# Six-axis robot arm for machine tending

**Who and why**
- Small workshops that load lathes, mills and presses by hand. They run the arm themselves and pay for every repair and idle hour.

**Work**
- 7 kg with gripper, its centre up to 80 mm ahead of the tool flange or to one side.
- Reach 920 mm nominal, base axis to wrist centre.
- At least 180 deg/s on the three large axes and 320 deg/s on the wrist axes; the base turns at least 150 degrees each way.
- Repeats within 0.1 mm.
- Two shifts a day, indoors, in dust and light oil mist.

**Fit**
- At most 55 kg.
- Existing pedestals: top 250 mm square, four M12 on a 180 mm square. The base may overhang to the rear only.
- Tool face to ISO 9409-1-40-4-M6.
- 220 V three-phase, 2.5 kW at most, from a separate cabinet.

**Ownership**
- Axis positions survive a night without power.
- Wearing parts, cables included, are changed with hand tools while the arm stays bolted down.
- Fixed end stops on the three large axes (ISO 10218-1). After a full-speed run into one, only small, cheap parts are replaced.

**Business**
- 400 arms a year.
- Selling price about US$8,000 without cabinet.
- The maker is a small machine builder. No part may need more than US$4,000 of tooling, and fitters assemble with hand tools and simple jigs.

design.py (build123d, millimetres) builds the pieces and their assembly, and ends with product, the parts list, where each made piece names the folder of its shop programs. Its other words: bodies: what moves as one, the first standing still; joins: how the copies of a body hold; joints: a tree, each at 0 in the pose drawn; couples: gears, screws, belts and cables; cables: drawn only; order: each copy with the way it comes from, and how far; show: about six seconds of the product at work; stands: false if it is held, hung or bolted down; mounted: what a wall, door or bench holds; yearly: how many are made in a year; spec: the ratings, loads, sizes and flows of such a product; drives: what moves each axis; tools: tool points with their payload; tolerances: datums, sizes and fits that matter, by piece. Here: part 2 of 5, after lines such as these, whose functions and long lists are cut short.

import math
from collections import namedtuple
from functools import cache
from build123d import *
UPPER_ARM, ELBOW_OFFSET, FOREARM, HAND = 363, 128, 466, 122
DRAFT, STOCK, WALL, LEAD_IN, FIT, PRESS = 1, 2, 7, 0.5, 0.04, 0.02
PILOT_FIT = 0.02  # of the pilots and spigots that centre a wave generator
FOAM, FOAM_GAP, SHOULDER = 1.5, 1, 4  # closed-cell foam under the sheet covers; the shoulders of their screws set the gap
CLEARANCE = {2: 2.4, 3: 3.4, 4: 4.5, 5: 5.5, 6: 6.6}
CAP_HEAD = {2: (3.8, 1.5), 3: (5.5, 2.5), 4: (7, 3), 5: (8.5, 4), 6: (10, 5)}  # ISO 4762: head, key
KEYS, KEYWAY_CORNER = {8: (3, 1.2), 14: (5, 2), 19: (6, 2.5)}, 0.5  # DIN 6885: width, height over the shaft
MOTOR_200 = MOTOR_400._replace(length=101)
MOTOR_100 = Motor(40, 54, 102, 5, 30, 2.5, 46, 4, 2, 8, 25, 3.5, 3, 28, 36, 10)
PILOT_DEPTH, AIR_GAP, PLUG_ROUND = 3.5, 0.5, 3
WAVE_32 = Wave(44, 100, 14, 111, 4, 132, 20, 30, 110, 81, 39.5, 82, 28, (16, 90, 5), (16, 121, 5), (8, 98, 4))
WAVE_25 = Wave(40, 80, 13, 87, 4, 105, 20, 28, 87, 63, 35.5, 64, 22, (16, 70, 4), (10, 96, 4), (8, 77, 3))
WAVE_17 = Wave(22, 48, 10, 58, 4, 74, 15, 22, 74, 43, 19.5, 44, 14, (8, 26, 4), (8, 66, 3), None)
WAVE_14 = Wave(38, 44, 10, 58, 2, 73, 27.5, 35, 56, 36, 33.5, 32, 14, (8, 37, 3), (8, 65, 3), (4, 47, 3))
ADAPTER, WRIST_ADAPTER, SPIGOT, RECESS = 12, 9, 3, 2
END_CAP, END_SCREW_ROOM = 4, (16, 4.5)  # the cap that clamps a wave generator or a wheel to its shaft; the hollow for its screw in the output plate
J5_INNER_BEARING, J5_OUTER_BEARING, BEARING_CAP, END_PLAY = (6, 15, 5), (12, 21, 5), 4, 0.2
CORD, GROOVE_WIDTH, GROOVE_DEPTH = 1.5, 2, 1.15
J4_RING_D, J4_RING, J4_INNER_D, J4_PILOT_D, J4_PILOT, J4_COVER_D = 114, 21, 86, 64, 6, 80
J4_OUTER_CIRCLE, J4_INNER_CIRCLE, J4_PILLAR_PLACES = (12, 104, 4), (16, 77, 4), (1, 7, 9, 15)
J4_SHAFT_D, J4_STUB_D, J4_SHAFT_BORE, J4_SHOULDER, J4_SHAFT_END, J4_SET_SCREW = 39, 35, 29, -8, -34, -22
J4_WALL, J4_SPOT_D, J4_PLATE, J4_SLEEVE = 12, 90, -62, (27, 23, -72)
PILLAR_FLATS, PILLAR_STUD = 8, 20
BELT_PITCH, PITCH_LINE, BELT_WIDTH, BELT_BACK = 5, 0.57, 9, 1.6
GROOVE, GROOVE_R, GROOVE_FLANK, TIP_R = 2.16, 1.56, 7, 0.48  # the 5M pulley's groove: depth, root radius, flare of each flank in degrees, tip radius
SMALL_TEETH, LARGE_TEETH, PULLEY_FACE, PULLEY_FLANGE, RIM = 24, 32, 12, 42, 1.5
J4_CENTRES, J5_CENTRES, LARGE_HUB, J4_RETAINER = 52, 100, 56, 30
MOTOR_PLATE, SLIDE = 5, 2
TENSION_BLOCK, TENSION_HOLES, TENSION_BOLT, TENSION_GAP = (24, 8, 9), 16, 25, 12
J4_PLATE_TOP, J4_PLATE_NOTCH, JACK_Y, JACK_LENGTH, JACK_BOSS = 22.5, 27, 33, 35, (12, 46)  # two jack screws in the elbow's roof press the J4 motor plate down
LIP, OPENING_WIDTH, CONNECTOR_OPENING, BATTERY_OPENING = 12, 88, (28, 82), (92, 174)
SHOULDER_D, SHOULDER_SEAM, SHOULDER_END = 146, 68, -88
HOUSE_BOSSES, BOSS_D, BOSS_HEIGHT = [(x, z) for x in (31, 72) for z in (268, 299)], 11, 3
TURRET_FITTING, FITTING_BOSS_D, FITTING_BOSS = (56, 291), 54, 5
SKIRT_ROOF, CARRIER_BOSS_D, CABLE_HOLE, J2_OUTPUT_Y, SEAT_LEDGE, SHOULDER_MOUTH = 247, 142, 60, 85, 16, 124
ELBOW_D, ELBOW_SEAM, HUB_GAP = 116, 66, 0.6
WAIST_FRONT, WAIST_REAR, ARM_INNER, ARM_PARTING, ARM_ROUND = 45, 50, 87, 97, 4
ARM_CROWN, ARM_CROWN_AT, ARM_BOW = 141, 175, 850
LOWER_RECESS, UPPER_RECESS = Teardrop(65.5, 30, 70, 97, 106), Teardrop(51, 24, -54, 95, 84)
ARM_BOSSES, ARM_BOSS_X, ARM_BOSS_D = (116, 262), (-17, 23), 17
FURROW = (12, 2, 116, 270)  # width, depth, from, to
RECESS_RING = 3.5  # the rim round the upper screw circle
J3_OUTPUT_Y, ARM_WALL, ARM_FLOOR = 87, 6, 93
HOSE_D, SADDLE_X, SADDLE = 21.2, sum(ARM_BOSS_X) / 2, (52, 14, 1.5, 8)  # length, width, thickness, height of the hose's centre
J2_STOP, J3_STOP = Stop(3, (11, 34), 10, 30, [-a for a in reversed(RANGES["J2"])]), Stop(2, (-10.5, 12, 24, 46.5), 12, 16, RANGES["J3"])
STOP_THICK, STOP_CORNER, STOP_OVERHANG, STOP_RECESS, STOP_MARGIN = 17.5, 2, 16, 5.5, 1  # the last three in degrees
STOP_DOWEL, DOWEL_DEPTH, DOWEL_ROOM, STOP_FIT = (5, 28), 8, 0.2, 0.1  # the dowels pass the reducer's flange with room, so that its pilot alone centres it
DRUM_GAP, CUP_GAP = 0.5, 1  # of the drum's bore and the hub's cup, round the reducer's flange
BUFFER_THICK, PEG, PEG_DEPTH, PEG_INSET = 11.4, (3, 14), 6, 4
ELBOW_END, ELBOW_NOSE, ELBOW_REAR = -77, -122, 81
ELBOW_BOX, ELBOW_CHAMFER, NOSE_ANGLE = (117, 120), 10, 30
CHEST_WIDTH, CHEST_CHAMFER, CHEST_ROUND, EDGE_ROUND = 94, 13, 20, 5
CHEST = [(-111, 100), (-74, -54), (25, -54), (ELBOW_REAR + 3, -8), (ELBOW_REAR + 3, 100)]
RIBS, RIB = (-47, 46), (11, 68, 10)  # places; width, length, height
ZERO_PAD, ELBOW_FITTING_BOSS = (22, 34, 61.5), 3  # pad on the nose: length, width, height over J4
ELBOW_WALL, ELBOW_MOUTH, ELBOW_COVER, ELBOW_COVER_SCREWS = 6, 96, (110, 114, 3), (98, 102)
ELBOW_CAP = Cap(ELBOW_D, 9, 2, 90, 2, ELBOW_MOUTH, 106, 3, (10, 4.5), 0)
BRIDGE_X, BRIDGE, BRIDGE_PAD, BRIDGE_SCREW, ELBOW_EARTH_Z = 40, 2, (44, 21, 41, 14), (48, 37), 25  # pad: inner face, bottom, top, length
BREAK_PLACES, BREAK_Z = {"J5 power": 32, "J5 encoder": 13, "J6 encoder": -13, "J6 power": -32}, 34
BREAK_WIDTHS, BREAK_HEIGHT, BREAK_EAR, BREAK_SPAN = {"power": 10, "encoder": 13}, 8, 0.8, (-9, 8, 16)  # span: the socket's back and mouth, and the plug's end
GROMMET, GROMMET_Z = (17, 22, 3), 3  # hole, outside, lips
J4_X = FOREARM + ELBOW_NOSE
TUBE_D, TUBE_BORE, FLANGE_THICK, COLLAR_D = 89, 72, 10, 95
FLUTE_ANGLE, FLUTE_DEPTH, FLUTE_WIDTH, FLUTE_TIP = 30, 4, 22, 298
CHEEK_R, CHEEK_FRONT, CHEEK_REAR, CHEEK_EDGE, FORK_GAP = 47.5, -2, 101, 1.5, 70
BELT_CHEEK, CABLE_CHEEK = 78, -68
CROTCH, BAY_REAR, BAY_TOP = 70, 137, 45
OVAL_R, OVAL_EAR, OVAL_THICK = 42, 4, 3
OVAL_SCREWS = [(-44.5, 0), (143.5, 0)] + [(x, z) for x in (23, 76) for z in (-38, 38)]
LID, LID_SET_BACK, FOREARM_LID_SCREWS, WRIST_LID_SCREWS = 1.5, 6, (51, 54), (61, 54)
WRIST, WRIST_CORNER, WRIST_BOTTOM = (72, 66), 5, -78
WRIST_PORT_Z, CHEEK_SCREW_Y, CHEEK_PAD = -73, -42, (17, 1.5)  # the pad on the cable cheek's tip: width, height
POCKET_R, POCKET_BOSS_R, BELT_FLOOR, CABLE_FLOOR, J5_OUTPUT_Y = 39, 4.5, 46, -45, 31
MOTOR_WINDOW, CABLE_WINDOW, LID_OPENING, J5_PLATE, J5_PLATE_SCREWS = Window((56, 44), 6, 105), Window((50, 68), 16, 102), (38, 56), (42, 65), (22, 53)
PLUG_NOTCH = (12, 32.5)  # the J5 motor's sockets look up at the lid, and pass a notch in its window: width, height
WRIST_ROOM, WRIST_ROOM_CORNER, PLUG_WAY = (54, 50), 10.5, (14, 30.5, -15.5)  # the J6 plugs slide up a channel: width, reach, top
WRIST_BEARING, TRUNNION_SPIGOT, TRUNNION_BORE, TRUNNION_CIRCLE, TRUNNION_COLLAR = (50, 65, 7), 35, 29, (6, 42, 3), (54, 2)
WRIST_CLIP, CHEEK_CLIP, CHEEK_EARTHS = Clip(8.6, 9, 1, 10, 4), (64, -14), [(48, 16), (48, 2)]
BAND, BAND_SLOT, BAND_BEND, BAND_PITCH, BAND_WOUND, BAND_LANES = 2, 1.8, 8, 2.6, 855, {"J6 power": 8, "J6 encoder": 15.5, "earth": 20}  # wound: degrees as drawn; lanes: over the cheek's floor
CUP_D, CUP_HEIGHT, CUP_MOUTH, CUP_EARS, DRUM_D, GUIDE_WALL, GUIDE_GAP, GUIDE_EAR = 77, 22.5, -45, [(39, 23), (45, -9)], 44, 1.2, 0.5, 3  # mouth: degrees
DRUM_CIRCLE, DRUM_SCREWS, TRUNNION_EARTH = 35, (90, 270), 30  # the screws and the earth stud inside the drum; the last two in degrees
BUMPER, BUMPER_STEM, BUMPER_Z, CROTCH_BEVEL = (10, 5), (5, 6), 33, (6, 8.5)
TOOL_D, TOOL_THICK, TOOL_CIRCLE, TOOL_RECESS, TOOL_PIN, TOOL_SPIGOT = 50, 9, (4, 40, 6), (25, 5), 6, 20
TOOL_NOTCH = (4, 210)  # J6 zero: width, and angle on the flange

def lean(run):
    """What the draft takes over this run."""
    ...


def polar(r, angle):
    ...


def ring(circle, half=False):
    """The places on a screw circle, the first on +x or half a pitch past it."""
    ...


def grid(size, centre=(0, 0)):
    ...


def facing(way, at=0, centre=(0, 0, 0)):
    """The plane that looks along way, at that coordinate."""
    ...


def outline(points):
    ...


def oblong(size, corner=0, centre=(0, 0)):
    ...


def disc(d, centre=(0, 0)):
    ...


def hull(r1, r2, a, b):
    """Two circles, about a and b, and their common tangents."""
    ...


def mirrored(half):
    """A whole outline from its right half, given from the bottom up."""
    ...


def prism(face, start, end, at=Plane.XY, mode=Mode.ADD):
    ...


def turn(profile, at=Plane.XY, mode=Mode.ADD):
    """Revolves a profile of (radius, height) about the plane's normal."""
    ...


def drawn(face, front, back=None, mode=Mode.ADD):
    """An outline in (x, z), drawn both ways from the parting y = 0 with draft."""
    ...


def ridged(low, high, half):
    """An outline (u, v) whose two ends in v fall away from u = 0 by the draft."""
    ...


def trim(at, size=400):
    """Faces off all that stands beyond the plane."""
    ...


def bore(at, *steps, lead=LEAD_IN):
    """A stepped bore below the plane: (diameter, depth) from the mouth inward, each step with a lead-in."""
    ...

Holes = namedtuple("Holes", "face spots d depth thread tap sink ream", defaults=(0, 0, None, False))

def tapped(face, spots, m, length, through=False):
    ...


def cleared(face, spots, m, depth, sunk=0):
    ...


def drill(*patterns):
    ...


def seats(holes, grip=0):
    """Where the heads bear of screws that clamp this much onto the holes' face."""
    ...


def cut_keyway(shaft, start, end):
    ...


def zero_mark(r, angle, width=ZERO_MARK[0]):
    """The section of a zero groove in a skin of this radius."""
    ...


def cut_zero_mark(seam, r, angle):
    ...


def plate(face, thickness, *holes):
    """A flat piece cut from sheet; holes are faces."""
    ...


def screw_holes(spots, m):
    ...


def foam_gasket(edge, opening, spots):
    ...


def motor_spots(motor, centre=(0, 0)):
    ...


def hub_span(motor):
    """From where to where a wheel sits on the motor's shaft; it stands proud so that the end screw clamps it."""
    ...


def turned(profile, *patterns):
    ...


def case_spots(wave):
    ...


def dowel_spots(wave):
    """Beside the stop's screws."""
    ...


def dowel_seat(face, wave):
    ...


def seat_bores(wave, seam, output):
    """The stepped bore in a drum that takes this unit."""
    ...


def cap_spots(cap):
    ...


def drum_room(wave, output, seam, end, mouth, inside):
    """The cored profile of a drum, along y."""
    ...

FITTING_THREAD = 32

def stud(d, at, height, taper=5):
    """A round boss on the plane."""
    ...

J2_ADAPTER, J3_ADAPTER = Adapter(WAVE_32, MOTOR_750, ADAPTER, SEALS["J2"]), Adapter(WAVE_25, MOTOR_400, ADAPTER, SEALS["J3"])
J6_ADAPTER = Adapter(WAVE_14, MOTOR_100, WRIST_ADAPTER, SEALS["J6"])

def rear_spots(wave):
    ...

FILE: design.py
def adapter_profile(adapter):
    wave, motor, thick, seal = adapter
    r, spigot, hole, gland = wave.body / 2 - 0.5, (wave.mouth - PILOT_FIT) / 2, wave.hub / 2 + 1, motor.pilot / 2 + GROOVE_WIDTH
    seat = [(hole, PILOT_DEPTH + seal[2]), (seal[1] / 2, PILOT_DEPTH + seal[2]), (seal[1] / 2, PILOT_DEPTH, -LEAD_IN), (motor.pilot / 2, PILOT_DEPTH),
            (motor.pilot / 2, GROOVE_DEPTH, -0.3), (gland, GROOVE_DEPTH)]
    return [(gland, 0), (r, 0, -LEAD_IN), (r, thick, -LEAD_IN), (spigot, thick), (spigot, thick + SPIGOT, -LEAD_IN), (hole, thick + SPIGOT), *seat]


def adapter_holes(adapter):
    """The motor's holes are blind where they lie under the reducer's O-ring."""
    wave, motor, thick, _ = adapter
    m, spots = wave.rear_circle[2], [(x, -y) for x, y in motor_spots(motor)]
    screws = tapped(facing("-Z"), spots, motor.screw, thick, True)
    return {"reducer": cleared(facing("-Z"), rear_spots(wave), m, thick, m + 1), "motor": screws if wave is WAVE_14 else screws._replace(tap=thick - 3.5, depth=thick - 2)}


def end_cap(adapter):
    """Clamps the wave generator against the shoulder of the motor's shaft, and shuts its keyway."""
    return plate(disc(adapter.wave.hub), END_CAP, *screw_holes([(0, 0)], adapter.motor.tap))


def make_j2_end_cap():
    return end_cap(J2_ADAPTER)


def make_j3_end_cap():
    return end_cap(J3_ADAPTER)


def make_j6_end_cap():
    return end_cap(J6_ADAPTER)


def make_j2_motor_adapter():
    return turned(adapter_profile(J2_ADAPTER), *adapter_holes(J2_ADAPTER).values())


def make_j3_motor_adapter():
    return turned(adapter_profile(J3_ADAPTER), *adapter_holes(J3_ADAPTER).values())


def make_j6_motor_adapter():
    return turned(adapter_profile(J6_ADAPTER), *adapter_holes(J6_ADAPTER).values())


# ================================================================ upper arm
def arm_outline(shrink=0, waist=0):
    """Two hubs and the hollow arcs that touch both, in (x, z)."""
    r2, r3 = SHOULDER_D / 2 + 0.5 - shrink, ELBOW_D / 2 + 0.5 - shrink
    sides = []
    for sign, half in ((1, WAIST_REAR), (-1, WAIST_FRONT)):
        w, radius = half - shrink - waist, 800
        for _ in range(40):
            below, above = (math.sqrt((r + radius) ** 2 - (w + radius) ** 2) for r in (r2, r3))
            radius *= (UPPER_ARM / (below + above)) ** 2
        centre = Vector(sign * (w + radius), below)
        sides.append([centre.normalized() * r2, Vector(sign * w, below), Vector(0, UPPER_ARM) + (centre - Vector(0, UPPER_ARM)).normalized() * r3])
    rear, front = sides
    return Face(Wire([Edge.make_three_point_arc(*rear), Edge.make_three_point_arc(rear[2], (0, UPPER_ARM + r3), front[2]),
                      Edge.make_three_point_arc(*front[::-1]), Edge.make_three_point_arc(front[0], (0, -r2), rear[0])]))


def crown(z):
    """The y of the arm's outer face."""
    return ARM_CROWN - ARM_BOW + math.sqrt(ARM_BOW ** 2 - (z - ARM_CROWN_AT) ** 2)


def under_crown(depth=0):
    prism(disc(2 * (ARM_BOW - depth), (ARM_CROWN - ARM_BOW, ARM_CROWN_AT)).rotate(Axis((ARM_CROWN - ARM_BOW, ARM_CROWN_AT, 0), (0, 0, 1)), 180), -100, 100, facing("+X"), Mode.INTERSECT)


def outward(face, start, length, taper):
    """An outline in (x, z), drawn from y = start toward +y."""
    solid = Solid.extrude_taper(face, (0, 0, length), taper)
    return (Plane.XZ * solid).mirror(Plane.XZ).moved(Pos(0, start, 0))


Hub = namedtuple("Hub", "z d seam output wave recess stop")
HUBS = {"J2": Hub(0, SHOULDER_D, SHOULDER_SEAM + HUB_GAP, J2_OUTPUT_Y, WAVE_32, LOWER_RECESS, J2_STOP),
        "J3": Hub(UPPER_ARM, ELBOW_D, ELBOW_SEAM + HUB_GAP, J3_OUTPUT_Y, WAVE_25, UPPER_RECESS, J3_STOP)}


def sector(inside, outside, start, end):
    """A piece of a ring, by its radii and angles."""
    arcs = [[polar(r, a) for a in (start, (start + end) / 2, end)] for r in (outside, inside)]
    return Face(Wire([Edge.make_three_point_arc(*arcs[0]), Edge.make_line(arcs[0][2], arcs[1][2]), Edge.make_three_point_arc(*arcs[1][::-1]), Edge.make_line(arcs[1][0], arcs[0][0])]))


def stop_span(hub, overhang=STOP_OVERHANG):
    return -overhang, 360 * (hub.stop.screws - 1) / hub.wave.case_circle[0] + overhang


def stop_radii(hub):
    return hub.wave.nose_d / 2 + 0.5, hub.wave.flange / 2 + DRUM_GAP - STOP_FIT


def cup_radius(hub):
    return hub.wave.flange / 2 + CUP_GAP


def lug_span(hub):
    """The angles of the hub's lug, seen from the cup's mouth."""
    (start, end), (back, forward), gap = stop_span(hub), hub.stop.travel, STOP_MARGIN + hub.stop.buffer
    return forward + gap - start, 360 + back - gap - end


def lug(hub, stock=0):
    inside = hub.wave.nose_d / 2 + 1
    start, end = lug_span(hub)
    return sector(inside - stock, hub.wave.flange / 2 + 2, start - math.degrees(stock / inside), end + math.degrees(stock / inside))


def lug_face(hub):
    """The y at which the lug ends, level with its buffers and clear of the reducer's screws."""
    return hub.output - RECESS - BUFFER_THICK


def cup_outline(hub):
    r = cup_radius(hub)
    with BuildSketch() as cup:
        Circle(r)
        add(lug(hub), mode=Mode.SUBTRACT)
        fillet([v for v in cup.vertices() if abs(math.hypot(v.X, v.Y) - r) < 0.01 and abs(v.Y) > 1], STOP_CORNER + 0.1)
    return cup.face()


def hub_holes(hub):
    return cleared(facing("-Y", hub.output, (0, 0, hub.z)), ring(hub.wave.output_circle), hub.wave.output_circle[2], hub.recess.floor - hub.output)


def stop_holes(hub):
    bed = facing("+Z", hub.stop.bed)
    return {"screw": cleared(bed, case_spots(hub.wave)[:hub.stop.screws], hub.wave.case_circle[2], hub.stop.bed),
            "dowel": Holes(facing("+Z", STOP_THICK), dowel_spots(hub.wave), STOP_DOWEL[0] + STOP_FIT, STOP_THICK, ream=True)}


def rounded_sector(inside, outside, span, corner):
    """Its outer corners are rounded."""
    with BuildSketch() as segment:
        add(sector(inside, outside, *span))
        fillet([v for v in segment.vertices() if math.hypot(v.X, v.Y) > outside - 0.01], corner)
    return segment.face()


def stop_outline(hub):
    return rounded_sector(*stop_radii(hub), stop_span(hub), STOP_CORNER - 0.5)


def stop_segment(hub):
    inside, outside = stop_radii(hub)
    with BuildPart() as segment:
        prism(stop_outline(hub), 0, STOP_THICK)
        prism(sector(inside - 1, outside + 1, *stop_span(hub, STOP_RECESS)), hub.stop.bed, STOP_THICK, mode=Mode.SUBTRACT)
        drill(*stop_holes(hub).values())
    return segment.part


def buffer_outline(hub):
    """From the lug's face, at angle 0, to the end that is struck."""
    return rounded_sector(hub.wave.nose_d / 2 + 1, cup_radius(hub) - 0.2, (0, hub.stop.buffer), STOP_CORNER + 0.2)


def peg_spot(hub, angle=0, side=1):
    r = hub.wave.case_circle[1] / 2 + 1
    return polar(r, angle + side * math.degrees(PEG_INSET / r))


def buffer_hole(hub):
    return Holes(facing("+Z", BUFFER_THICK), [peg_spot(hub)], PEG[0] - 0.05, BUFFER_THICK, ream=True)


def peg_holes(hub):
    spots = [peg_spot(hub, angle, side) for angle, side in zip(lug_span(hub), (-1, 1))]
    return Holes(facing("-Y", hub.output - RECESS, (0, 0, hub.z)), spots, PEG[0] - PRESS, PEG_DEPTH + 1, ream=True)


def stop_buffer(hub):
    """Pushed on a peg beside the lug; the one on the lug's other side is turned over."""
    with BuildPart() as pad:
        prism(buffer_outline(hub), 0, BUFFER_THICK)
        drill(buffer_hole(hub))
    return pad.part


def make_j2_buffer():
    return stop_buffer(HUBS["J2"])


def make_j3_buffer():
    return stop_buffer(HUBS["J3"])


def make_j2_stop():
    return stop_segment(HUBS["J2"])


def make_j3_stop():
    return stop_segment(HUBS["J3"])


ARM_BOSS_HOLES = [tapped(facing("+Y", round(crown(z) + BOSS_HEIGHT)), [(x, -z) for x in ARM_BOSS_X], 5, 12, True) for z in ARM_BOSSES]


@cache
def upper_arm_skin():
    fall = ARM_PARTING - ARM_INNER
    with BuildPart() as skin:
        add(outward(arm_outline(), ARM_PARTING, 50, 1.5 * DRAFT))
        under_crown()
        fillet([e for e in skin.edges() if min((e @ 0).Y, (e @ 1).Y) > ARM_PARTING + 1], ARM_ROUND)
        # the inner edges are rounded at the waist and run out into the hubs
        loft([facing("-Y", ARM_PARTING - fall * t) * arm_outline(lean(fall * t), w) for t, w in ((0, 0), (0.45, 1), (0.8, 4), (1, 9))], ruled=True)
        for hub in HUBS.values():
            add(facing("-Y", ARM_INNER, (0, 0, hub.z)) * Solid.extrude_taper(disc(hub.d + 1 - 2 * lean(fall)), (0, 0, ARM_INNER - hub.seam + STOCK), DRAFT))
        for holes in ARM_BOSS_HOLES:
            for seat in seats(holes, -BOSS_HEIGHT - 2):
                stud(ARM_BOSS_D - 2.5, Plane(seat), BOSS_HEIGHT + 2 + STOCK, 15)
                fillet(skin.edges(Select.NEW), 2)
        width, depth, start, end = FURROW
        radius, x = width ** 2 / (8 * depth) + depth / 2, SADDLE_X
        a, b = (Vector(x, crown(z) + radius - 0.1, z) for z in (start, end))
        middle = (start + end) / 2
        path = Edge.make_three_point_arc(a + (a - b) * 0.06 + (0, 0.2, 0), (x, crown(middle) + radius - depth, middle), b + (b - a) * 0.06 + (0, 0.2, 0))
        sweep(Plane(path @ 0, z_dir=path % 0) * disc(2 * radius), path, mode=Mode.SUBTRACT)
    return skin.part


def recess_outline(hub):
    r = hub.recess
    return hull(r.r, r.tip_r, (0, hub.z), (0, hub.z + r.tip))


@cache
def upper_arm_room():
    """The hollow of the arm, which opens in the two teardrop recesses."""
    with BuildPart() as room:
        prism(arm_outline(ARM_WALL + 6, -6), -ARM_CROWN, -ARM_FLOOR, facing("-Y"))
        fillet(room.edges().group_by(Axis.Y)[0], 3)
        for hub in HUBS.values():
            prism(disc(2 * hub.recess.r - 3), ARM_INNER, hub.recess.floor + STOCK + 1, facing("+Y", 0, (0, 0, hub.z)), Mode.SUBTRACT)
        under_crown(ARM_WALL)
        for hub in HUBS.values():
            with BuildPart() as pocket:
                prism(recess_outline(hub), -ARM_CROWN - 3, -hub.recess.floor - STOCK, facing("-Y"))
                fillet(pocket.edges().group_by(Axis.Y)[0], 3)
        inside, outside, top = UPPER_RECESS.spot / 2 + 0.5, UPPER_RECESS.r + 0.5, UPPER_RECESS.floor + STOCK + RECESS_RING
        turn([(inside, ARM_INNER), (outside + 1, ARM_INNER), (outside, top), (inside + 1, top, 1)], facing("+Y", 0, (0, 0, UPPER_ARM)), Mode.SUBTRACT)
    return room.part


def hub_cups():
    """The cast hollows of the hubs."""
    for hub in HUBS.values():
        r, top = cup_radius(hub) - STOCK, hub.output - RECESS - STOCK
        turn([(0, hub.seam - 5), (r + 0.3, hub.seam - 5), (r - 0.3, top, 3), (0, top)], facing("+Y", 0, (0, 0, hub.z)), Mode.SUBTRACT)
        loft([facing("-Y", y, (0, 0, hub.z)) * lug(hub, stock) for y, stock in ((top + 1, STOCK + 0.3), (lug_face(hub) - STOCK, STOCK - 0.2))], ruled=True)


def make_upper_arm():
    with BuildPart() as arm:
        add(upper_arm_skin())
        add(upper_arm_room(), mode=Mode.SUBTRACT)
        for hub in HUBS.values():
            centre = (0, 0, hub.z)
            prism(disc(hub.d + 4), 0, 5, facing("-Y", hub.seam, centre), Mode.SUBTRACT)
            prism(cup_outline(hub), hub.seam - hub.output + RECESS, 0, facing("-Y", hub.seam, centre), Mode.SUBTRACT)
            prism(disc(2 * cup_radius(hub)), hub.seam - lug_face(hub), 0, facing("-Y", hub.seam, centre), Mode.SUBTRACT)
            bore(facing("-Y", hub.output - RECESS, centre), (hub.wave.output, RECESS))
            prism(disc(hub.recess.spot), 0, 3, facing("+Y", hub.recess.floor, centre), Mode.SUBTRACT)
            cut_zero_mark(facing("-Y", hub.seam, centre), hub.d / 2, 180)
            drill(hub_holes(hub), peg_holes(hub))
        for holes in ARM_BOSS_HOLES:
            for seat in seats(holes):
                prism(disc(ARM_BOSS_D + 1), 0, 3, Plane(seat), Mode.SUBTRACT)
        drill(*ARM_BOSS_HOLES)
    return arm.part


# ================================================================ elbow housing
J4_POINT = (0, 0, ELBOW_OFFSET)
ELBOW_FITTING_Y, ELBOW_TOP = ELBOW_BOX[0] / 2 + ELBOW_FITTING_BOSS, ELBOW_OFFSET + ELBOW_BOX[1] / 2
JACK_SPOTS = [(ELBOW_NOSE - J4_PLATE + MOTOR_PLATE / 2, side * JACK_Y) for side in (-1, 1)]
RIB_TOP, BRIDGE_SEAT = ELBOW_TOP + RIB[2], facing("+X", BRIDGE_X, J4_POINT)
ELBOW_HOLES = {
    "J3 reducer": tapped(facing("+Y", J3_OUTPUT_Y - WAVE_25.seat), case_spots(WAVE_25), 4, 11.5),
    "dowel": dowel_seat(facing("+Y", J3_OUTPUT_Y - WAVE_25.seat), WAVE_25),
    "fitting": tapped(facing("+Y", ELBOW_FITTING_Y, J4_POINT), [(0, 0)], FITTING_THREAD, ELBOW_FITTING_BOSS + ELBOW_WALL + 1, True),
    "cap": tapped(facing("-Y", ELBOW_END), cap_spots(ELBOW_CAP), 3, 8),
    "J4 reducer": cleared(facing("-X", ELBOW_NOSE, J4_POINT), ring(J4_INNER_CIRCLE), 4, J4_WALL + STOCK + 1),
    "cover": tapped(facing("+X", ELBOW_REAR, J4_POINT), grid(ELBOW_COVER_SCREWS), 3, 7),
    "ribs": tapped(facing("+Z", RIB_TOP), [(x, y) for x in RIBS for y in (-22, 22)], 4, 8),
    "jack": tapped(facing("+Z", ELBOW_TOP), JACK_SPOTS, 5, ELBOW_BOX[1] / 2 - JACK_BOSS[1], True),
    "bridge": tapped(BRIDGE_SEAT, mirrored([BRIDGE_SCREW]), 4, 7.5),
    "earth": tapped(BRIDGE_SEAT, mirrored([(BRIDGE_SCREW[0], ELBOW_EARTH_Z)]), 4, 7.5),
}


def elbow_section(inset, chamfer):
    w, h = ELBOW_BOX[0] / 2 - inset, ELBOW_BOX[1] / 2 - inset - 0.4
    return outline(mirrored([(0, -h - lean(w)), (w - chamfer, -h, EDGE_ROUND), (w, chamfer - h, EDGE_ROUND), (w, h - chamfer, EDGE_ROUND), (w - chamfer, h, EDGE_ROUND), (0, h + lean(w))]))


def chest(wall):
    """The tapering body between box and drum, or the room inside its wall."""
    half, rear = CHEST_WIDTH / 2 - wall, ELBOW_REAR - LIP + wall if wall else CHEST[-1][0]
    edge = outline([(min(x, rear), z + 2 * wall * (z > 0), CHEST_ROUND) for x, z in CHEST]).outer_wire()
    with BuildPart() as body:
        drawn(Face(edge.offset_2d(-wall) if wall else edge), half)
        chamfer([e for e in body.edges() if abs(e.center().Y) > half - 0.1], CHEST_CHAMFER - 0.6 * wall)
        fillet([e for e in body.edges() if abs((e @ 0).Y - (e @ 1).Y) < 0.01 and abs(e.center().Y) > 1], EDGE_ROUND)
    return body.part


def nose_cone(inset, front):
    flare = math.tan(math.radians(NOSE_ANGLE))
    r = lambda x: J4_RING_D / 2 + (x - ELBOW_NOSE) * flare - inset / math.cos(math.radians(NOSE_ANGLE))
    turn([(0, front), (r(front), front), (r(0), 0), (r(0), 150), (0, 150)], facing("+X", 0, J4_POINT), Mode.INTERSECT)

@cache
def elbow_skin():
    with BuildPart() as skin:
        prism(elbow_section(0, ELBOW_CHAMFER), ELBOW_NOSE - 10, ELBOW_REAR + 10, facing("+X", 0, J4_POINT))
        nose_cone(0, ELBOW_NOSE - 10)
        length, width, height = ZERO_PAD
        drawn(oblong((length + 10, 20), 1, (ELBOW_NOSE + length / 2 - 5, ELBOW_OFFSET + height - 10)), width / 2)
        prism(ridged(ELBOW_NOSE - STOCK + 0.5, ELBOW_REAR + STOCK - 0.5, 65).rotate(Axis.Z, -90), 0, 250, mode=Mode.INTERSECT)
        add(chest(0))
        drawn(disc(ELBOW_D + 1.2), STOCK - ELBOW_END, ELBOW_SEAM + STOCK)
        fillet(skin.edges(Select.NEW), EDGE_ROUND)
        width, length, height = RIB
        for x in RIBS:
            drawn(outline(mirrored([(width / 2 + 2, -height - 2), (width / 2 - 0.5, STOCK)])).moved(Pos(x, RIB_TOP)), length / 2)
        stud(FITTING_BOSS_D, facing("+Y", ELBOW_BOX[0] / 2 - 1, J4_POINT), ELBOW_FITTING_BOSS + STOCK + 1, 15)
        fillet(skin.edges(Select.NEW), 3)
    return skin.part


def bridge_pads(stock=0, reach=ELBOW_BOX[0] / 2, corner=3):
    inner, low, high, _ = BRIDGE_PAD
    return [oblong((reach - inner + stock, high - low + 2 * stock), corner, (side * (reach + inner - stock) / 2, (low + high) / 2)) for side in (-1, 1)]


def bridge_seats():
    """What the cutter sweeps on its way down to the pads."""
    return bridge_pads(4, ELBOW_BOX[0] / 2 - ELBOW_WALL + 0.2, 5.1)


@cache
def elbow_room():
    """What the core leaves free in the elbow."""
    along, inner = facing("+X", 0, J4_POINT), ELBOW_NOSE + J4_WALL + STOCK
    with BuildPart() as room:
        prism(elbow_section(ELBOW_WALL, ELBOW_CHAMFER - 3), inner, ELBOW_REAR - LIP, along)
        nose_cone(ELBOW_WALL, inner)
        prism(elbow_section(ELBOW_WALL + 0.2, 11), ELBOW_REAR - LIP - 1, ELBOW_REAR + 10, along)
        prism(disc(J4_PILOT_D - 2 * STOCK), ELBOW_NOSE - 10, inner + 1, along)
        for spot in JACK_SPOTS:
            prism(disc(JACK_BOSS[0], spot), ELBOW_OFFSET + JACK_BOSS[1], ELBOW_TOP, mode=Mode.SUBTRACT)
        for pad in bridge_pads():
            prism(pad, -BRIDGE_PAD[3], STOCK, BRIDGE_SEAT, Mode.SUBTRACT)
        add(chest(ELBOW_WALL))
        turn(drum_room(WAVE_25, J3_OUTPUT_Y, ELBOW_SEAM, ELBOW_END, ELBOW_MOUTH, ELBOW_D - 2 * WALL), facing("+Y"))
    return room.part


def make_elbow_housing():
    nose = facing("-X", ELBOW_NOSE, J4_POINT)
    with BuildPart() as elbow:
        add(elbow_skin())
        add(elbow_room(), mode=Mode.SUBTRACT)
        for face in (nose, facing("+X", ELBOW_REAR, J4_POINT), facing("+Z", RIB_TOP)):
            trim(face)
        for face in (facing("+Y", ELBOW_SEAM), facing("-Y", ELBOW_END)):
            prism(disc(ELBOW_D + 4), 0, 5, face, Mode.SUBTRACT)
        prism(disc(FITTING_BOSS_D + 4), 0, 4, ELBOW_HOLES["fitting"].face, Mode.SUBTRACT)
        bore(facing("+Y", ELBOW_SEAM), *seat_bores(WAVE_25, ELBOW_SEAM, J3_OUTPUT_Y))
        bore(facing("-Y", ELBOW_END), (ELBOW_MOUTH, LIP + 6))
        bore(nose, (J4_PILOT_D, J4_WALL + 4))
        prism(disc(J4_SPOT_D), -J4_WALL - 4, -J4_WALL, nose, Mode.SUBTRACT)
        for seat in bridge_seats():
            prism(seat, 0, ELBOW_REAR - BRIDGE_X, BRIDGE_SEAT, Mode.SUBTRACT)
        cut_zero_mark(facing("+Y", ELBOW_SEAM), ELBOW_D / 2, 180)
        cut_zero_mark(nose, ZERO_PAD[2], 90)
        drill(*ELBOW_HOLES.values())
    return elbow.part


def make_socket_bridge():
    """The grommet is pushed up into its keyhole with the leads in it."""
    (y, z), inner, low, high, foot = BRIDGE_SCREW, BRIDGE_PAD[0] - 2, BREAK_Z - 10, BREAK_Z + 9, GROMMET_Z - 7
    tongue, neck = GROMMET[1] / 2 + 3, GROMMET[0] / 2 - 0.7
    edge = outline(mirrored([(neck, GROMMET_Z), (neck, foot, -1.5), (tongue, foot, 2), (tongue, low, 4), (inner, low, 2), (inner, z - 6, 1), (y + 4, z - 6, 2), (y + 4, high, 5)]))
    cut_outs = [oblong((BREAK_WIDTHS[name.split()[1]] + 0.3, BREAK_HEIGHT + 4 * BREAK_EAR + 0.2), centre=(place, BREAK_Z)) for name, place in BREAK_PLACES.items()]
    return plate(edge, BRIDGE, disc(GROMMET[0], (0, GROMMET_Z)), *cut_outs, *screw_holes(ELBOW_HOLES["bridge"].spots, 4))


def elbow_cover_outline():
    return oblong(ELBOW_COVER[:2], -5.5)


def make_elbow_cover():
    """Service cover in the rear face."""
    return plate(elbow_cover_outline(), ELBOW_COVER[2], *screw_holes(grid(ELBOW_COVER_SCREWS), SHOULDER))


def make_elbow_cover_gasket():
    return foam_gasket(elbow_cover_outline(), oblong((ELBOW_COVER[0] - 8, ELBOW_COVER[1] - 8), -10), grid(ELBOW_COVER_SCREWS))


# ================================================================ belt stages
def pulley_radius(teeth):
    return round(teeth * BELT_PITCH / (2 * math.pi) - PITCH_LINE, 2)


def groove_flank(teeth, off=0):
    """One side of the groove on +x, or a line so far off it: the root's middle, the flank's two ends, and the middle and end of the tip's round."""
    r, normal, along = pulley_radius(teeth), Vector(polar(1, 90 + GROOVE_FLANK)), Vector(polar(1, GROOVE_FLANK))
    root = Vector(r - GROOVE + GROOVE_R, 0)
    foot = root + normal * (GROOVE_R + TIP_R)
    tip = foot + along * (math.sqrt((r - TIP_R) ** 2 - foot.dot(normal) ** 2) - foot.dot(along))
    return ([root + way * (GROOVE_R - off) for way in (Vector(-1, 0), normal)]
            + [tip + way.normalized() * (TIP_R + off) for way in (-normal, tip.normalized() - normal, tip)])


def groove_outline(teeth):
    left = groove_flank(teeth)
    right, clear = [Vector(p.X, -p.Y) for p in left], Vector(2, 0)
    edges = [Edge.make_three_point_arc(left[1], left[0], right[1]), Edge.make_line(left[4] + clear, right[4] + clear)]
    for side in (left, right):
        edges += [Edge.make_line(side[1], side[2]), Edge.make_three_point_arc(*side[2:]), Edge.make_line(side[4], side[4] + clear)]
    face = Face(Wire(edges))
    return face if face.normal_at().Z > 0 else -face


def cut_grooves(teeth, start, end):
    with BuildSketch(mode=Mode.PRIVATE) as grooves:
        with PolarLocations(0, teeth):
            add(groove_outline(teeth))
    prism(grooves.sketch, start, end, mode=Mode.SUBTRACT)


Pulley = namedtuple("Pulley", "shaft hub start end")
J4_MOTOR_PULLEY, J5_MOTOR_PULLEY = Pulley(MOTOR_200.shaft, 24, *hub_span(MOTOR_200)), Pulley(MOTOR_100.shaft, 16, *hub_span(MOTOR_100))
J5_INPUT_SHOULDER = J5_OUTPUT_Y + WAVE_17.length + BEARING_CAP + 0.5 - BELT_FLOOR
J5_INPUT_PULLEY = J5_MOTOR_PULLEY._replace(start=J5_INPUT_SHOULDER)


def pulley_profile(pulley):
    shaft, hub, start, end = pulley
    r, flange = pulley_radius(SMALL_TEETH), end - PULLEY_FACE
    back = [(hub / 2, start, -LEAD_IN), (hub / 2, flange - RIM, 0.8), (PULLEY_FLANGE / 2, flange - RIM)] if flange - RIM - start > 2 else [(PULLEY_FLANGE / 2, start)]
    return [(shaft / 2, start, -LEAD_IN), *back, (PULLEY_FLANGE / 2, flange), (r, flange), (r, end), (shaft / 2, end, -LEAD_IN)]


def small_pulley(pulley):
    with BuildPart() as wheel:
        turn(pulley_profile(pulley))
        cut_grooves(SMALL_TEETH, pulley.end - PULLEY_FACE, pulley.end)
        cut_keyway(pulley.shaft, pulley.start, pulley.end)
    return wheel.part


def make_j4_motor_pulley():
    return small_pulley(J4_MOTOR_PULLEY)


def make_j5_motor_pulley():
    return small_pulley(J5_MOTOR_PULLEY)


def make_j5_input_pulley():
    return small_pulley(J5_INPUT_PULLEY)


J4_MOTOR_FACE = J4_PLATE - MOTOR_PLATE
J4_TEETH = (J4_MOTOR_FACE + J4_MOTOR_PULLEY.end - PULLEY_FACE, J4_MOTOR_FACE + J4_MOTOR_PULLEY.end - 1)
LARGE_PULLEY_PROFILE = [(J4_SHAFT_BORE / 2 + 0.5, J4_TEETH[0]), (pulley_radius(LARGE_TEETH), J4_TEETH[0]), (pulley_radius(LARGE_TEETH), J4_TEETH[1]), (LARGE_HUB / 2, J4_TEETH[1]),
                        (LARGE_HUB / 2, J4_SHOULDER, -LEAD_IN), (J4_STUB_D / 2, J4_SHOULDER, -LEAD_IN), (J4_STUB_D / 2, J4_SHAFT_END - 1), (J4_SHAFT_BORE / 2 + 0.5, J4_SHAFT_END - 1)]
LARGE_PULLEY_HOLES = [tapped(facing(way, LARGE_HUB / 2, (0, 0, J4_SET_SCREW)), [(0, 0)], 5, (LARGE_HUB - J4_STUB_D) / 2 + 0.5, True) for way in ("+X", "+Y")]


def make_j4_input_pulley():
    with BuildPart() as wheel:
        turn(LARGE_PULLEY_PROFILE)
        cut_grooves(LARGE_TEETH, *J4_TEETH)
        drill(*LARGE_PULLEY_HOLES)
    return wheel.part


def make_j4_pulley_retainer():
    """Smaller than the pulley, which slides into the belt. That is guided by the flange behind it and the hub of the large pulley ahead."""
    return plate(disc(J4_RETAINER), END_CAP, *screw_holes([(0, 0)], MOTOR_200.tap))


def make_j5_pulley_retainer():
    return plate(disc(PULLEY_FLANGE), RIM, *screw_holes([(0, 0)], MOTOR_100.tap))


def belt(teeth, centres):
    """Its back, which lies on the pulleys' tips."""
    r1, r2 = pulley_radius(teeth), pulley_radius(SMALL_TEETH)
    return plate(hull(r1 + BELT_BACK, r2 + BELT_BACK, (0, 0), (centres, 0)), BELT_WIDTH, hull(r1, r2, (0, 0), (centres, 0)))


PILLAR_LENGTH = -J4_PLATE - J4_WALL
PILLAR_SPOTS = [ring(J4_INNER_CIRCLE)[k] for k in J4_PILLAR_PLACES]
PILLAR_HOLE = tapped(facing("+Z", PILLAR_LENGTH), [(0, 0)], 4, 10)
PILLAR_RELIEF = (3, 1.5)


def make_pillar():
    """Holds the J4 reducer with its stud, tightened to 2 N m, and the motor plate with its far end."""
    d, length = PILLAR_RELIEF
    with BuildPart() as pillar:
        with BuildSketch():
            RegularPolygon(PILLAR_FLATS / 2, 6, major_radius=False)
        extrude(amount=PILLAR_LENGTH)
        turn([(0, -PILLAR_STUD), (2, -PILLAR_STUD, -LEAD_IN), (2, -length), (d / 2, -length), (d / 2, 0), (0, 0)])
        drill(PILLAR_HOLE)
    return pillar.part


def slots(spots, way):
    r = CLEARANCE[4] / 2
    return [hull(r, r, Vector(p) - Vector(way) * SLIDE, Vector(p) + Vector(way) * SLIDE) for p in spots]


MOTOR_PLATE_TOP = facing("+Z", MOTOR_PLATE)
J4_PLATE_HOLES = {"motor": tapped(MOTOR_PLATE_TOP, motor_spots(MOTOR_200, (0, -J4_CENTRES)), MOTOR_200.screw, MOTOR_PLATE, True)}
J5_PLATE_HOLES = {"motor": tapped(MOTOR_PLATE_TOP, motor_spots(MOTOR_100), MOTOR_100.screw, MOTOR_PLATE, True)}


def j4_plate_blank():
    """Its notch lays both spans of the belt open to the rear, for the tension gauge."""
    half, low, floor = MOTOR_200.side / 2 + 1, -J4_CENTRES - MOTOR_200.side / 2, -J4_SLEEVE[0] / 2 - 3
    edge = outline(mirrored([(half, low, 4), (half, -48, 3), (49, -40, 3), (49, -22, 3), (43, -12, 3), (43, J4_PLATE_TOP, 7), (J4_PLATE_NOTCH, J4_PLATE_TOP, 3), (J4_PLATE_NOTCH, floor, 6)]))
    return plate(edge, MOTOR_PLATE, disc(MOTOR_200.pilot + 0.4, (0, -J4_CENTRES)), *slots(PILLAR_SPOTS, (0, 1)))


def j5_plate_blank():
    return plate(oblong((J5_PLATE[0] + 2, J5_PLATE[1] + 1), 7), MOTOR_PLATE, disc(MOTOR_100.pilot + 0.4), *slots(grid(J5_PLATE_SCREWS), (1, 0)))


def make_j4_motor_plate():
    with BuildPart() as slide:
        add(j4_plate_blank())
        drill(*J4_PLATE_HOLES.values())
    return slide.part


def make_j5_motor_plate():
    with BuildPart() as slide:
        add(j5_plate_blank())
        drill(*J5_PLATE_HOLES.values())
    return slide.part


CAP_SEAT = J5_OUTER_BEARING[2] - RECESS
BEARING_CAP_PROFILE = [(J5_OUTER_BEARING[1] / 2, -RECESS, -0.3), ((WAVE_17.mouth - PILOT_FIT) / 2, -RECESS, -0.3), ((WAVE_17.mouth - PILOT_FIT) / 2, 0), (WAVE_17.flange / 2, 0, -LEAD_IN),
                       (WAVE_17.flange / 2, BEARING_CAP, -LEAD_IN), (J5_OUTER_BEARING[1] / 2 - 1.5, BEARING_CAP), (J5_OUTER_BEARING[1] / 2 - 1.5, CAP_SEAT), (J5_OUTER_BEARING[1] / 2, CAP_SEAT)]
BEARING_CAP_HOLES = cleared(facing("+Z", BEARING_CAP), case_spots(WAVE_17), 3, BEARING_CAP)


def make_j5_bearing_cap():
    """Shuts the back of the J5 reducer, and takes the belt's pull off its wave generator."""
    return turned(BEARING_CAP_PROFILE, BEARING_CAP_HOLES)


BLOCK_HOLES = {"screws": cleared(facing("+Z", TENSION_BLOCK[2]), [(s * TENSION_HOLES / 2, 0) for s in (-1, 1)], 3, TENSION_BLOCK[2]),
               "bolt": tapped(facing("-Y", -TENSION_BLOCK[1] / 2), [(0, TENSION_BLOCK[2] / 2)], 4, TENSION_BLOCK[1], True)}


def make_tension_block():
    with BuildPart() as block:
        prism(oblong(TENSION_BLOCK[:2]), 0, TENSION_BLOCK[2])
        drill(*BLOCK_HOLES.values())
    return block.part


# ================================================================ forearm
FLANGE_X = J4_X - J4_RING
BAY_CENTRE, LID_CENTRE = ((CROTCH + BAY_REAR) / 2, 0), ((CROTCH + LID_SET_BACK + BAY_REAR - 1) / 2, 0)
J5_BLOCK_X = J5_CENTRES - J5_PLATE[0] / 2 - 1 - TENSION_GAP - TENSION_BLOCK[1] / 2
BELT_FACE, CABLE_FACE, BELT_BED, CABLE_BED = facing("+Y", BELT_CHEEK), facing("-Y", CABLE_CHEEK), facing("+Y", BELT_FLOOR), facing("-Y", CABLE_FLOOR)
FLOOR_THICK = BELT_FLOOR - FORK_GAP / 2 + 1
FOREARM_HOLES = {
    "flange": cleared(facing("+X", FLANGE_X), ring(J4_OUTER_CIRCLE), 4, FLANGE_THICK + STOCK + 1),
    "belt cover": tapped(BELT_FACE, OVAL_SCREWS, 3, 7),
    "J5 reducer": tapped(BELT_BED, case_spots(WAVE_17), 3, FLOOR_THICK, True),
    "motor plate": tapped(BELT_BED, grid(J5_PLATE_SCREWS, (J5_CENTRES, 0)), 4, FLOOR_THICK, True),
    "block": tapped(BELT_BED, [(J5_BLOCK_X, s * TENSION_HOLES / 2) for s in (-1, 1)], 3, 7),
    "cable cover": tapped(CABLE_FACE, OVAL_SCREWS, 3, 7),
    "lid": tapped(facing("+Z", BAY_TOP), grid(FOREARM_LID_SCREWS, LID_CENTRE), 3, 9.5),
    "clip": tapped(CABLE_BED, [CHEEK_CLIP], 4, FLOOR_THICK, True),
    "earth": tapped(CABLE_BED, CHEEK_EARTHS, 4, FLOOR_THICK, True),
    "cup": tapped(CABLE_BED, CUP_EARS, 3, 6.5),
    "bumper": Holes(facing("-X", CROTCH), [(0, side * BUMPER_Z) for side in (-1, 1)], BUMPER_STEM[0], BUMPER_STEM[1] + 3),
    "gauge": tapped(facing("-X", CHEEK_FRONT - CHEEK_R - CHEEK_PAD[1]), [(-CHEEK_SCREW_Y, 0)], 4, 7),  # takes the dial gauge that zeroes J5 on the milled front of the wrist
}
CHEEK_SPOT_D = 24
BEARING_BORES = [(WRIST_BEARING[1], WRIST_BEARING[2] + 0.3), (WRIST_BEARING[1] - 5, FLOOR_THICK)]


def oval(r):
    return hull(r, r, (CHEEK_FRONT, 0), (CHEEK_REAR, 0))


@cache
def pocket_outline():
    """A cheek's pocket, which goes round the cover's screws."""
    with BuildSketch() as pocket:
        add(oval(POCKET_R))
        for x, z in OVAL_SCREWS[2:]:
            add(outline([(x - 16, z * 1.2), (x, math.copysign(abs(z) - POCKET_BOSS_R - 1.5, z), POCKET_BOSS_R), (x + 16, z * 1.2)]), mode=Mode.SUBTRACT)
        fillet([v for v in pocket.vertices() if abs(abs(v.Y) - POCKET_R) < 0.01 and CHEEK_FRONT + 1 < v.X < CHEEK_REAR - 1], 6)
    return pocket.face()


def flute():
    """The spindle that one flute is cut by, about the x axis."""
    r, start = FLUTE_WIDTH ** 2 / (8 * FLUTE_DEPTH) + FLUTE_DEPTH / 2, CHEEK_REAR + CHEEK_R - 14
    with BuildPart() as spindle:
        with BuildSketch():
            with BuildLine():
                side = TangentArc((start, r), (FLUTE_TIP + 10, r - FLUTE_DEPTH - 0.5), tangent=(1, 0))
                Polyline(side @ 1, (FLUTE_TIP + 10, 0), (start, 0), side @ 0)
            make_face()
        revolve(axis=Axis.X)
    return spindle.part.moved(Pos(0, TUBE_D / 2 + r - FLUTE_DEPTH, 0))


@cache
def forearm_skin():
    """As cast, with the gap of the fork still filled."""
    front, r = FLANGE_X - FLANGE_THICK - STOCK, TUBE_D / 2
    with BuildPart() as skin:
        turn([(0, CHEEK_REAR), (r, CHEEK_REAR), (r, front - 0.5, 3), (J4_RING_D / 2, front), (J4_RING_D / 2, FLANGE_X + 3 * STOCK), (0, FLANGE_X + 3 * STOCK)], facing("+X"))
        prism(ridged(0, FLANGE_X + STOCK - 0.5, 60).rotate(Axis.Z, -90), -70, 70, mode=Mode.INTERSECT)
        add([flute().rotate(Axis.X, side + s * FLUTE_ANGLE) for side in (0, 180) for s in (-1, 1)], mode=Mode.SUBTRACT)
        drawn(oval(CHEEK_R), STOCK - CABLE_CHEEK, BELT_CHEEK + STOCK)
        drawn(oblong((BAY_REAR - CROTCH + 8, 2 * CHEEK_R - 1), 4, (BAY_CENTRE[0] - 3, 0)), FORK_GAP / 2)
        prism(hull(CHEEK_PAD[0] / 2 + 1, CHEEK_PAD[0] / 2, (0, 0), (-CHEEK_SCREW_Y - 2, 0)), -2 * WALL, STOCK, FOREARM_HOLES["gauge"].face)
    return skin.part


def window_outline(window):
    return oblong(window.size, window.corner, (window.x, 0))


def plug_notch():
    return oblong(PLUG_NOTCH, 5.1, (J5_CENTRES, -PLUG_NOTCH[1] / 2))


@cache
def fork_gap(reach=60):
    """The room between the cheeks, with the crotch's edges bevelled."""
    run, rise = CROTCH_BEVEL
    with BuildPart() as gap:
        prism(oblong((CROTCH + reach, FORK_GAP), 3, ((CROTCH - reach) / 2, 0)), -reach, reach)
        for side in (-1, 1):
            wedge = [(CROTCH - run, CHEEK_R - 2 * rise), (CROTCH + run, CHEEK_R), (CROTCH + run, reach), (CROTCH - run, reach)]
            prism(outline([(x, side * z) for x, z in wedge]), 1 - FORK_GAP / 2, FORK_GAP / 2 - 1, facing("-Y"))
    return gap.part


@cache
def forearm_room():
    """The motor bay, its opening and the bore of the tube."""
    with BuildPart() as room:
        prism(disc(TUBE_BORE), BAY_REAR - 12, FLANGE_X + 10, facing("+X"))
        prism(oblong((BAY_REAR - CROTCH - 12, 2 * BAY_TOP - 13), 8, BAY_CENTRE), -FORK_GAP / 2, FORK_GAP / 2, facing("-Y"))
        prism(oblong(LID_OPENING, 8, BAY_CENTRE), 0, BAY_TOP + 10)
    return room.part


def lid_outline():
    return oblong((BAY_REAR - CROTCH - LID_SET_BACK - 1, FORK_GAP - 5), 4)


def make_forearm():
    with BuildPart() as forearm:
        add(forearm_skin())
        add(fork_gap(), mode=Mode.SUBTRACT)
        add(forearm_room(), mode=Mode.SUBTRACT)
        flange = facing("+X", FLANGE_X)
        trim(flange)
        bore(flange, (J4_COVER_D, J4_PILOT + 0.5))
        prism(disc(J4_RING_D + 6) - disc(COLLAR_D), -FLANGE_THICK - 6, -FLANGE_THICK, flange, Mode.SUBTRACT)
        for face, bed, window in ((BELT_FACE, BELT_BED, MOTOR_WINDOW), (CABLE_FACE, CABLE_BED, CABLE_WINDOW)):
            trim(face)
            edge = CHEEK_R - lean(face.origin.length) - CHEEK_EDGE
            add(face.offset(-5) * (Solid.extrude(oval(edge + 6), (0, 0, 5)) - Solid.extrude_taper(oval(edge + 5), (0, 0, 5), 45)), mode=Mode.SUBTRACT)
            prism(pocket_outline(), 0, 40, bed, Mode.SUBTRACT)
            prism(window_outline(window), -FLOOR_THICK, 0, bed, Mode.SUBTRACT)
        prism(plug_notch(), -FLOOR_THICK, 0, BELT_BED, Mode.SUBTRACT)
        bore(BELT_BED, (WAVE_17.nose_d, FLOOR_THICK))
        bore(CABLE_BED, *BEARING_BORES)
        prism(oblong((BAY_REAR - CROTCH + 20, FORK_GAP - 2), centre=BAY_CENTRE), BAY_TOP, BAY_TOP + 5, mode=Mode.SUBTRACT)
        prism(disc(CHEEK_SPOT_D), 0, 5, Plane(seats(FOREARM_HOLES["gauge"])[0]), Mode.SUBTRACT)
        cut_zero_mark(flange, J4_RING_D / 2, 90)
        drill(*FOREARM_HOLES.values())
    return forearm.part


def oval_outline():
    with BuildSketch() as cover:
        add(oval(OVAL_R))
        with Locations(*OVAL_SCREWS[:2]):
            Circle(OVAL_EAR)
        fillet([v for v in cover.vertices() if 1 < abs(v.Y) < 2 * OVAL_EAR], 4)
    return cover.face()


def make_oval_cover():
    return plate(oval_outline(), OVAL_THICK, *screw_holes(OVAL_SCREWS, SHOULDER))


def make_oval_gasket():
    return foam_gasket(oval_outline(), Face(pocket_outline().outer_wire().offset_2d(-0.5)), OVAL_SCREWS)


def make_forearm_lid():
    return plate(lid_outline(), LID, *screw_holes(grid(FOREARM_LID_SCREWS), SHOULDER))


def make_forearm_lid_gasket():
    return foam_gasket(lid_outline(), oblong(LID_OPENING, 8, (BAY_CENTRE[0] - LID_CENTRE[0], 0)), grid(FOREARM_LID_SCREWS))


# ================================================================ wrist
WRIST_SIDE = WRIST[1] / 2
J6_OUTPUT_Z = TOOL_THICK - HAND
WRIST_WALL = WRIST_SIDE - WRIST_ROOM[1] / 2
WRIST_BORES = {"+Y": (WAVE_17.output, WRIST_SIDE - J5_OUTPUT_Y), "-Y": (TRUNNION_SPIGOT, WRIST_WALL + 1), "-Z": (WAVE_14.body, SPIGOT + WRIST_ADAPTER + 1)}
WRIST_FACES = {"+Y": facing("+Y", WRIST_SIDE), "-Y": facing("-Y", -WRIST_SIDE), "-Z": facing("-Z", WRIST_BOTTOM)}
WRIST_HOLES = {
    "J5 output": cleared(facing("+Y", J5_OUTPUT_Y), ring(WAVE_17.output_circle, True), 4, J5_OUTPUT_Y - WRIST_ROOM[1] / 2),
    "trunnion": tapped(WRIST_FACES["-Y"], ring(TRUNNION_CIRCLE), 3, WRIST_WALL + 2, True),
    "J6 reducer": tapped(WRIST_FACES["-Z"], case_spots(WAVE_14), 3, 9),
    "lid": tapped(facing("+Z", BAY_TOP), grid(WRIST_LID_SCREWS), 3, 7),
    "port": tapped(facing("-X", -WRIST[0] / 2), [(0, WRIST_PORT_Z)], 3, (WRIST[0] - WAVE_14.body) / 2 + 0.1, True),
}


def wrist_outline():
    return oblong(WRIST, WRIST_CORNER)


def plug_way():
    width, reach, _ = PLUG_WAY
    return oblong((width, reach), 6.1, (0, -reach / 2))


def make_wrist_body():
    with BuildPart() as wrist:
        prism(wrist_outline(), WRIST_BOTTOM, BAY_TOP)
        prism(oblong(WRIST_ROOM, WRIST_ROOM_CORNER), WRIST_BOTTOM, BAY_TOP, mode=Mode.SUBTRACT)
        prism(plug_way(), WRIST_BOTTOM, PLUG_WAY[2], mode=Mode.SUBTRACT)
        for way, step in WRIST_BORES.items():
            bore(WRIST_FACES[way], step)
        drill(*WRIST_HOLES.values())
    return wrist.part


def make_wrist_lid():
    return plate(wrist_outline(), LID, *screw_holes(grid(WRIST_LID_SCREWS), SHOULDER))


def make_wrist_lid_gasket():
    return foam_gasket(wrist_outline(), oblong(WRIST_ROOM, WRIST_ROOM_CORNER), grid(WRIST_LID_SCREWS))


TRUNNION_LENGTH, TRUNNION_JOURNAL = -CABLE_FLOOR - WRIST_SIDE, WRIST_BEARING[0] + 0.01  # k5
TRUNNION_PROFILE = [(TRUNNION_BORE / 2, -4, 1.2), (TRUNNION_SPIGOT / 2 - FIT / 2, -4, -LEAD_IN), (TRUNNION_SPIGOT / 2 - FIT / 2, 0), (TRUNNION_JOURNAL / 2, 0, -LEAD_IN),
                    (TRUNNION_JOURNAL / 2, TRUNNION_LENGTH), (TRUNNION_COLLAR[0] / 2, TRUNNION_LENGTH), (TRUNNION_COLLAR[0] / 2, TRUNNION_LENGTH + TRUNNION_COLLAR[1], -LEAD_IN),
                    (TRUNNION_BORE / 2, TRUNNION_LENGTH + TRUNNION_COLLAR[1], 1)]
TRUNNION_TOP = facing("+Z", TRUNNION_LENGTH + TRUNNION_COLLAR[1])
TRUNNION_HOLES = {"screw": cleared(TRUNNION_TOP, ring(TRUNNION_CIRCLE), 3, TRUNNION_LENGTH + TRUNNION_COLLAR[1], 3.3),
                  "drum": tapped(TRUNNION_TOP, [polar(DRUM_CIRCLE / 2, angle) for angle in DRUM_SCREWS], 3, 6),
                  "earth": tapped(TRUNNION_TOP, [polar(DRUM_CIRCLE / 2, TRUNNION_EARTH)], 3, 6)}


def make_trunnion():
    """Hollow journal on the cable side of the wrist, with its screws sunk under the drum."""
    return turned(TRUNNION_PROFILE, *TRUNNION_HOLES.values())


CUP_BORE, DRUM_BORE, DRUM_MOUTH = CUP_D - 2 * GUIDE_WALL, DRUM_D - 2 * GUIDE_WALL, CUP_MOUTH - BAND_WOUND
CUP_BEND, DRUM_BEND = Vector(polar((CUP_BORE - BAND) / 2 + BAND_BEND, CUP_MOUTH)), Vector(polar((DRUM_D + BAND) / 2 - BAND_BEND, DRUM_MOUTH))
CUP_JAWS = (16, 9)


def band_slot(centre, start, end):
    return sector(BAND_BEND - BAND_SLOT / 2, BAND_BEND + BAND_SLOT / 2, start, end).moved(Location(centre))


def slot_lips(sketch, centre, d):
    """Where the far side of a slot runs out into the round wall that the band lies on."""
    return [v for v in sketch.vertices() if abs(Vector(v).length - d / 2) < 0.01 and abs((Vector(v) - centre).length - BAND_BEND - BAND_SLOT / 2) < 0.01]


def make_j5_cable_cup():
    """Keeps the band off the cheek and its cover, and grips its fixed end in a curved slot."""
    mouth = CUP_BEND + Vector(0, BAND_BEND)
    with BuildPart() as cup:
        with BuildSketch() as wall:
            Circle(CUP_D / 2)
            add(oblong(CUP_JAWS, 2, (mouth.X, mouth.Y)))
            Circle(CUP_BORE / 2, mode=Mode.SUBTRACT)
            add(band_slot(CUP_BEND, 90, CUP_MOUTH + 180), mode=Mode.SUBTRACT)
            add(oblong((CUP_JAWS[0], BAND_SLOT), centre=(mouth.X + CUP_JAWS[0] / 2, mouth.Y)), mode=Mode.SUBTRACT)
            fillet(slot_lips(wall, CUP_BEND, CUP_BORE) + [v for v in wall.vertices() if v.X > mouth.X + 1 and abs(v.Y - mouth.Y) < BAND / 2], 0.6)
        extrude(amount=CUP_HEIGHT)
        prism(disc(CUP_D) + oblong(CUP_JAWS, 2, (mouth.X, mouth.Y)) - disc(DRUM_BORE), CUP_HEIGHT - GUIDE_WALL, CUP_HEIGHT)
        for spot in CUP_EARS:
            prism(hull(6, 4, Vector(spot).normalized() * CUP_D / 2, spot) - disc(CUP_BORE), 0, GUIDE_EAR)
        drill(cleared(facing("+Z", GUIDE_EAR), CUP_EARS, 3, GUIDE_EAR))
    return cup.part

def make_j5_cable_drum():
    """Centred on the trunnion's collar. Its flange carries the band over the screws and the bearing, and its slot grips the turning end."""
    rim, collar = CUP_BORE / 2 - GUIDE_GAP, TRUNNION_COLLAR[0] / 2 + 0.15
    with BuildPart() as drum:
        with BuildSketch() as hub:
            Circle(DRUM_D / 2)
            Circle(DRUM_BORE / 2, mode=Mode.SUBTRACT)
            add(sector(TRUNNION_BORE / 2 + 1, DRUM_D / 2 - 0.5, DRUM_MOUTH - 45, DRUM_MOUTH + 10))
            add(band_slot(DRUM_BEND, DRUM_MOUTH - 130, DRUM_MOUTH), mode=Mode.SUBTRACT)
            fillet(slot_lips(hub, DRUM_BEND, DRUM_D), 0.6)
        extrude(amount=CUP_HEIGHT - GUIDE_WALL - GUIDE_GAP - TRUNNION_COLLAR[1])
        turn([(DRUM_BORE / 2, 0), (collar, 0), (collar, -GUIDE_WALL, -LEAD_IN), (rim, -GUIDE_WALL), (rim, GUIDE_WALL, 0.5), (DRUM_BORE / 2, GUIDE_WALL)])
        for angle in DRUM_SCREWS:
            prism(hull(3, 5, polar(DRUM_CIRCLE / 2, angle), polar(DRUM_D / 2, angle)) & disc(DRUM_D - 1), 0, GUIDE_EAR)
        drill(cleared(facing("+Z", GUIDE_EAR), TRUNNION_HOLES["drum"].spots, 3, GUIDE_EAR))
    return drum.part


TOOL_PROFILE = [(0, -RECESS), (TOOL_SPIGOT / 2 - FIT / 2, -RECESS, -LEAD_IN), (TOOL_SPIGOT / 2 - FIT / 2, 0), (TOOL_D / 2, 0, -LEAD_IN), (TOOL_D / 2, TOOL_THICK, -LEAD_IN),
                (TOOL_RECESS[0] / 2, TOOL_THICK, -LEAD_IN), (TOOL_RECESS[0] / 2, TOOL_THICK - TOOL_RECESS[1]), (0, TOOL_THICK - TOOL_RECESS[1])]
TOOL_FACE = facing("+Z", TOOL_THICK)
TOOL_HOLES = {"tool": tapped(TOOL_FACE, ring(TOOL_CIRCLE, True), 6, TOOL_THICK, True),
              "pin": Holes(TOOL_FACE, [(-TOOL_CIRCLE[1] / 2, 0)], TOOL_PIN, TOOL_THICK, ream=True),
              "reducer": cleared(TOOL_FACE, ring(WAVE_14.output_circle, True), 3, TOOL_THICK, 3.5)}


def tool_notch():
    width, angle = TOOL_NOTCH
    return zero_mark(TOOL_D / 2, angle, width)


def make_tool_flange():
    with BuildPart() as flange:
        turn(TOOL_PROFILE)
        prism(tool_notch(), 0, TOOL_THICK, mode=Mode.SUBTRACT)
        drill(*TOOL_HOLES.values())
    return flange.part


# ================================================================ bought units, drawn to their outside sizes
def motor_section(motor):
    """The square body, relieved at its corners for the screws."""
    r = CAP_HEAD[motor.screw][0] / 2 + 0.4
    return (oblong((motor.side, motor.side)) & disc(motor.corner)) - [hull(r, r + 3, p, [1.5 * v for v in p]) for p in ring((4, motor.circle), True)]


def motor_stack(motor):
    """Where the stator and the brake end, and the radii of the rotor and its journals."""
    return motor.brake + motor.encoder - motor.length, motor.encoder - motor.length, round(0.27 * motor.side, 1), motor.shaft / 2 + 1.5


def plug_size(motor):
    """Socket and mated plug together."""
    return Vector(motor.side / 4, motor.plug, motor.side / 5 + 4)


def plug_centre(motor, encoder):
    return Vector(0, (motor.side + motor.plug) / 2, motor_stack(motor)[1] + (-1 if encoder else 1) * (plug_size(motor).Z / 2 + 0.5))


def add_plug(motor, encoder):
    (width, height, length), z = plug_size(motor), plug_centre(motor, encoder).Z
    prism(outline(mirrored([(width / 2, motor.side / 2 - 1), (width / 2, motor.side / 2 + height, PLUG_ROUND)])), z - length / 2, z + length / 2)


def make_stator(motor):
    end, _, drum, journal = motor_stack(motor)
    with BuildPart() as stator:
        prism(oblong((motor.side, motor.side)) & disc(motor.corner), -motor.flange, 0)
        prism(motor_section(motor), end, -motor.flange)
        turn([(0, 0), ((motor.pilot - PILOT_FIT) / 2, 0), ((motor.pilot - PILOT_FIT) / 2, motor.boss, -0.3), (0, motor.boss)])
        prism(disc(2 * journal + 0.1), end, motor.boss, mode=Mode.SUBTRACT)
        prism(disc(2 * (drum + AIR_GAP)), end + 4, -motor.flange - 4, mode=Mode.SUBTRACT)
        drill(cleared(Plane.XY, ring((4, motor.circle), True), motor.screw, motor.flange))
    return stator.part


def add_key(shaft, start, end):
    width, height = KEYS[shaft]
    prism(oblong((shaft / 2 + height, width), -0.25, ((shaft / 2 + height) / 2, 0)), start, end)
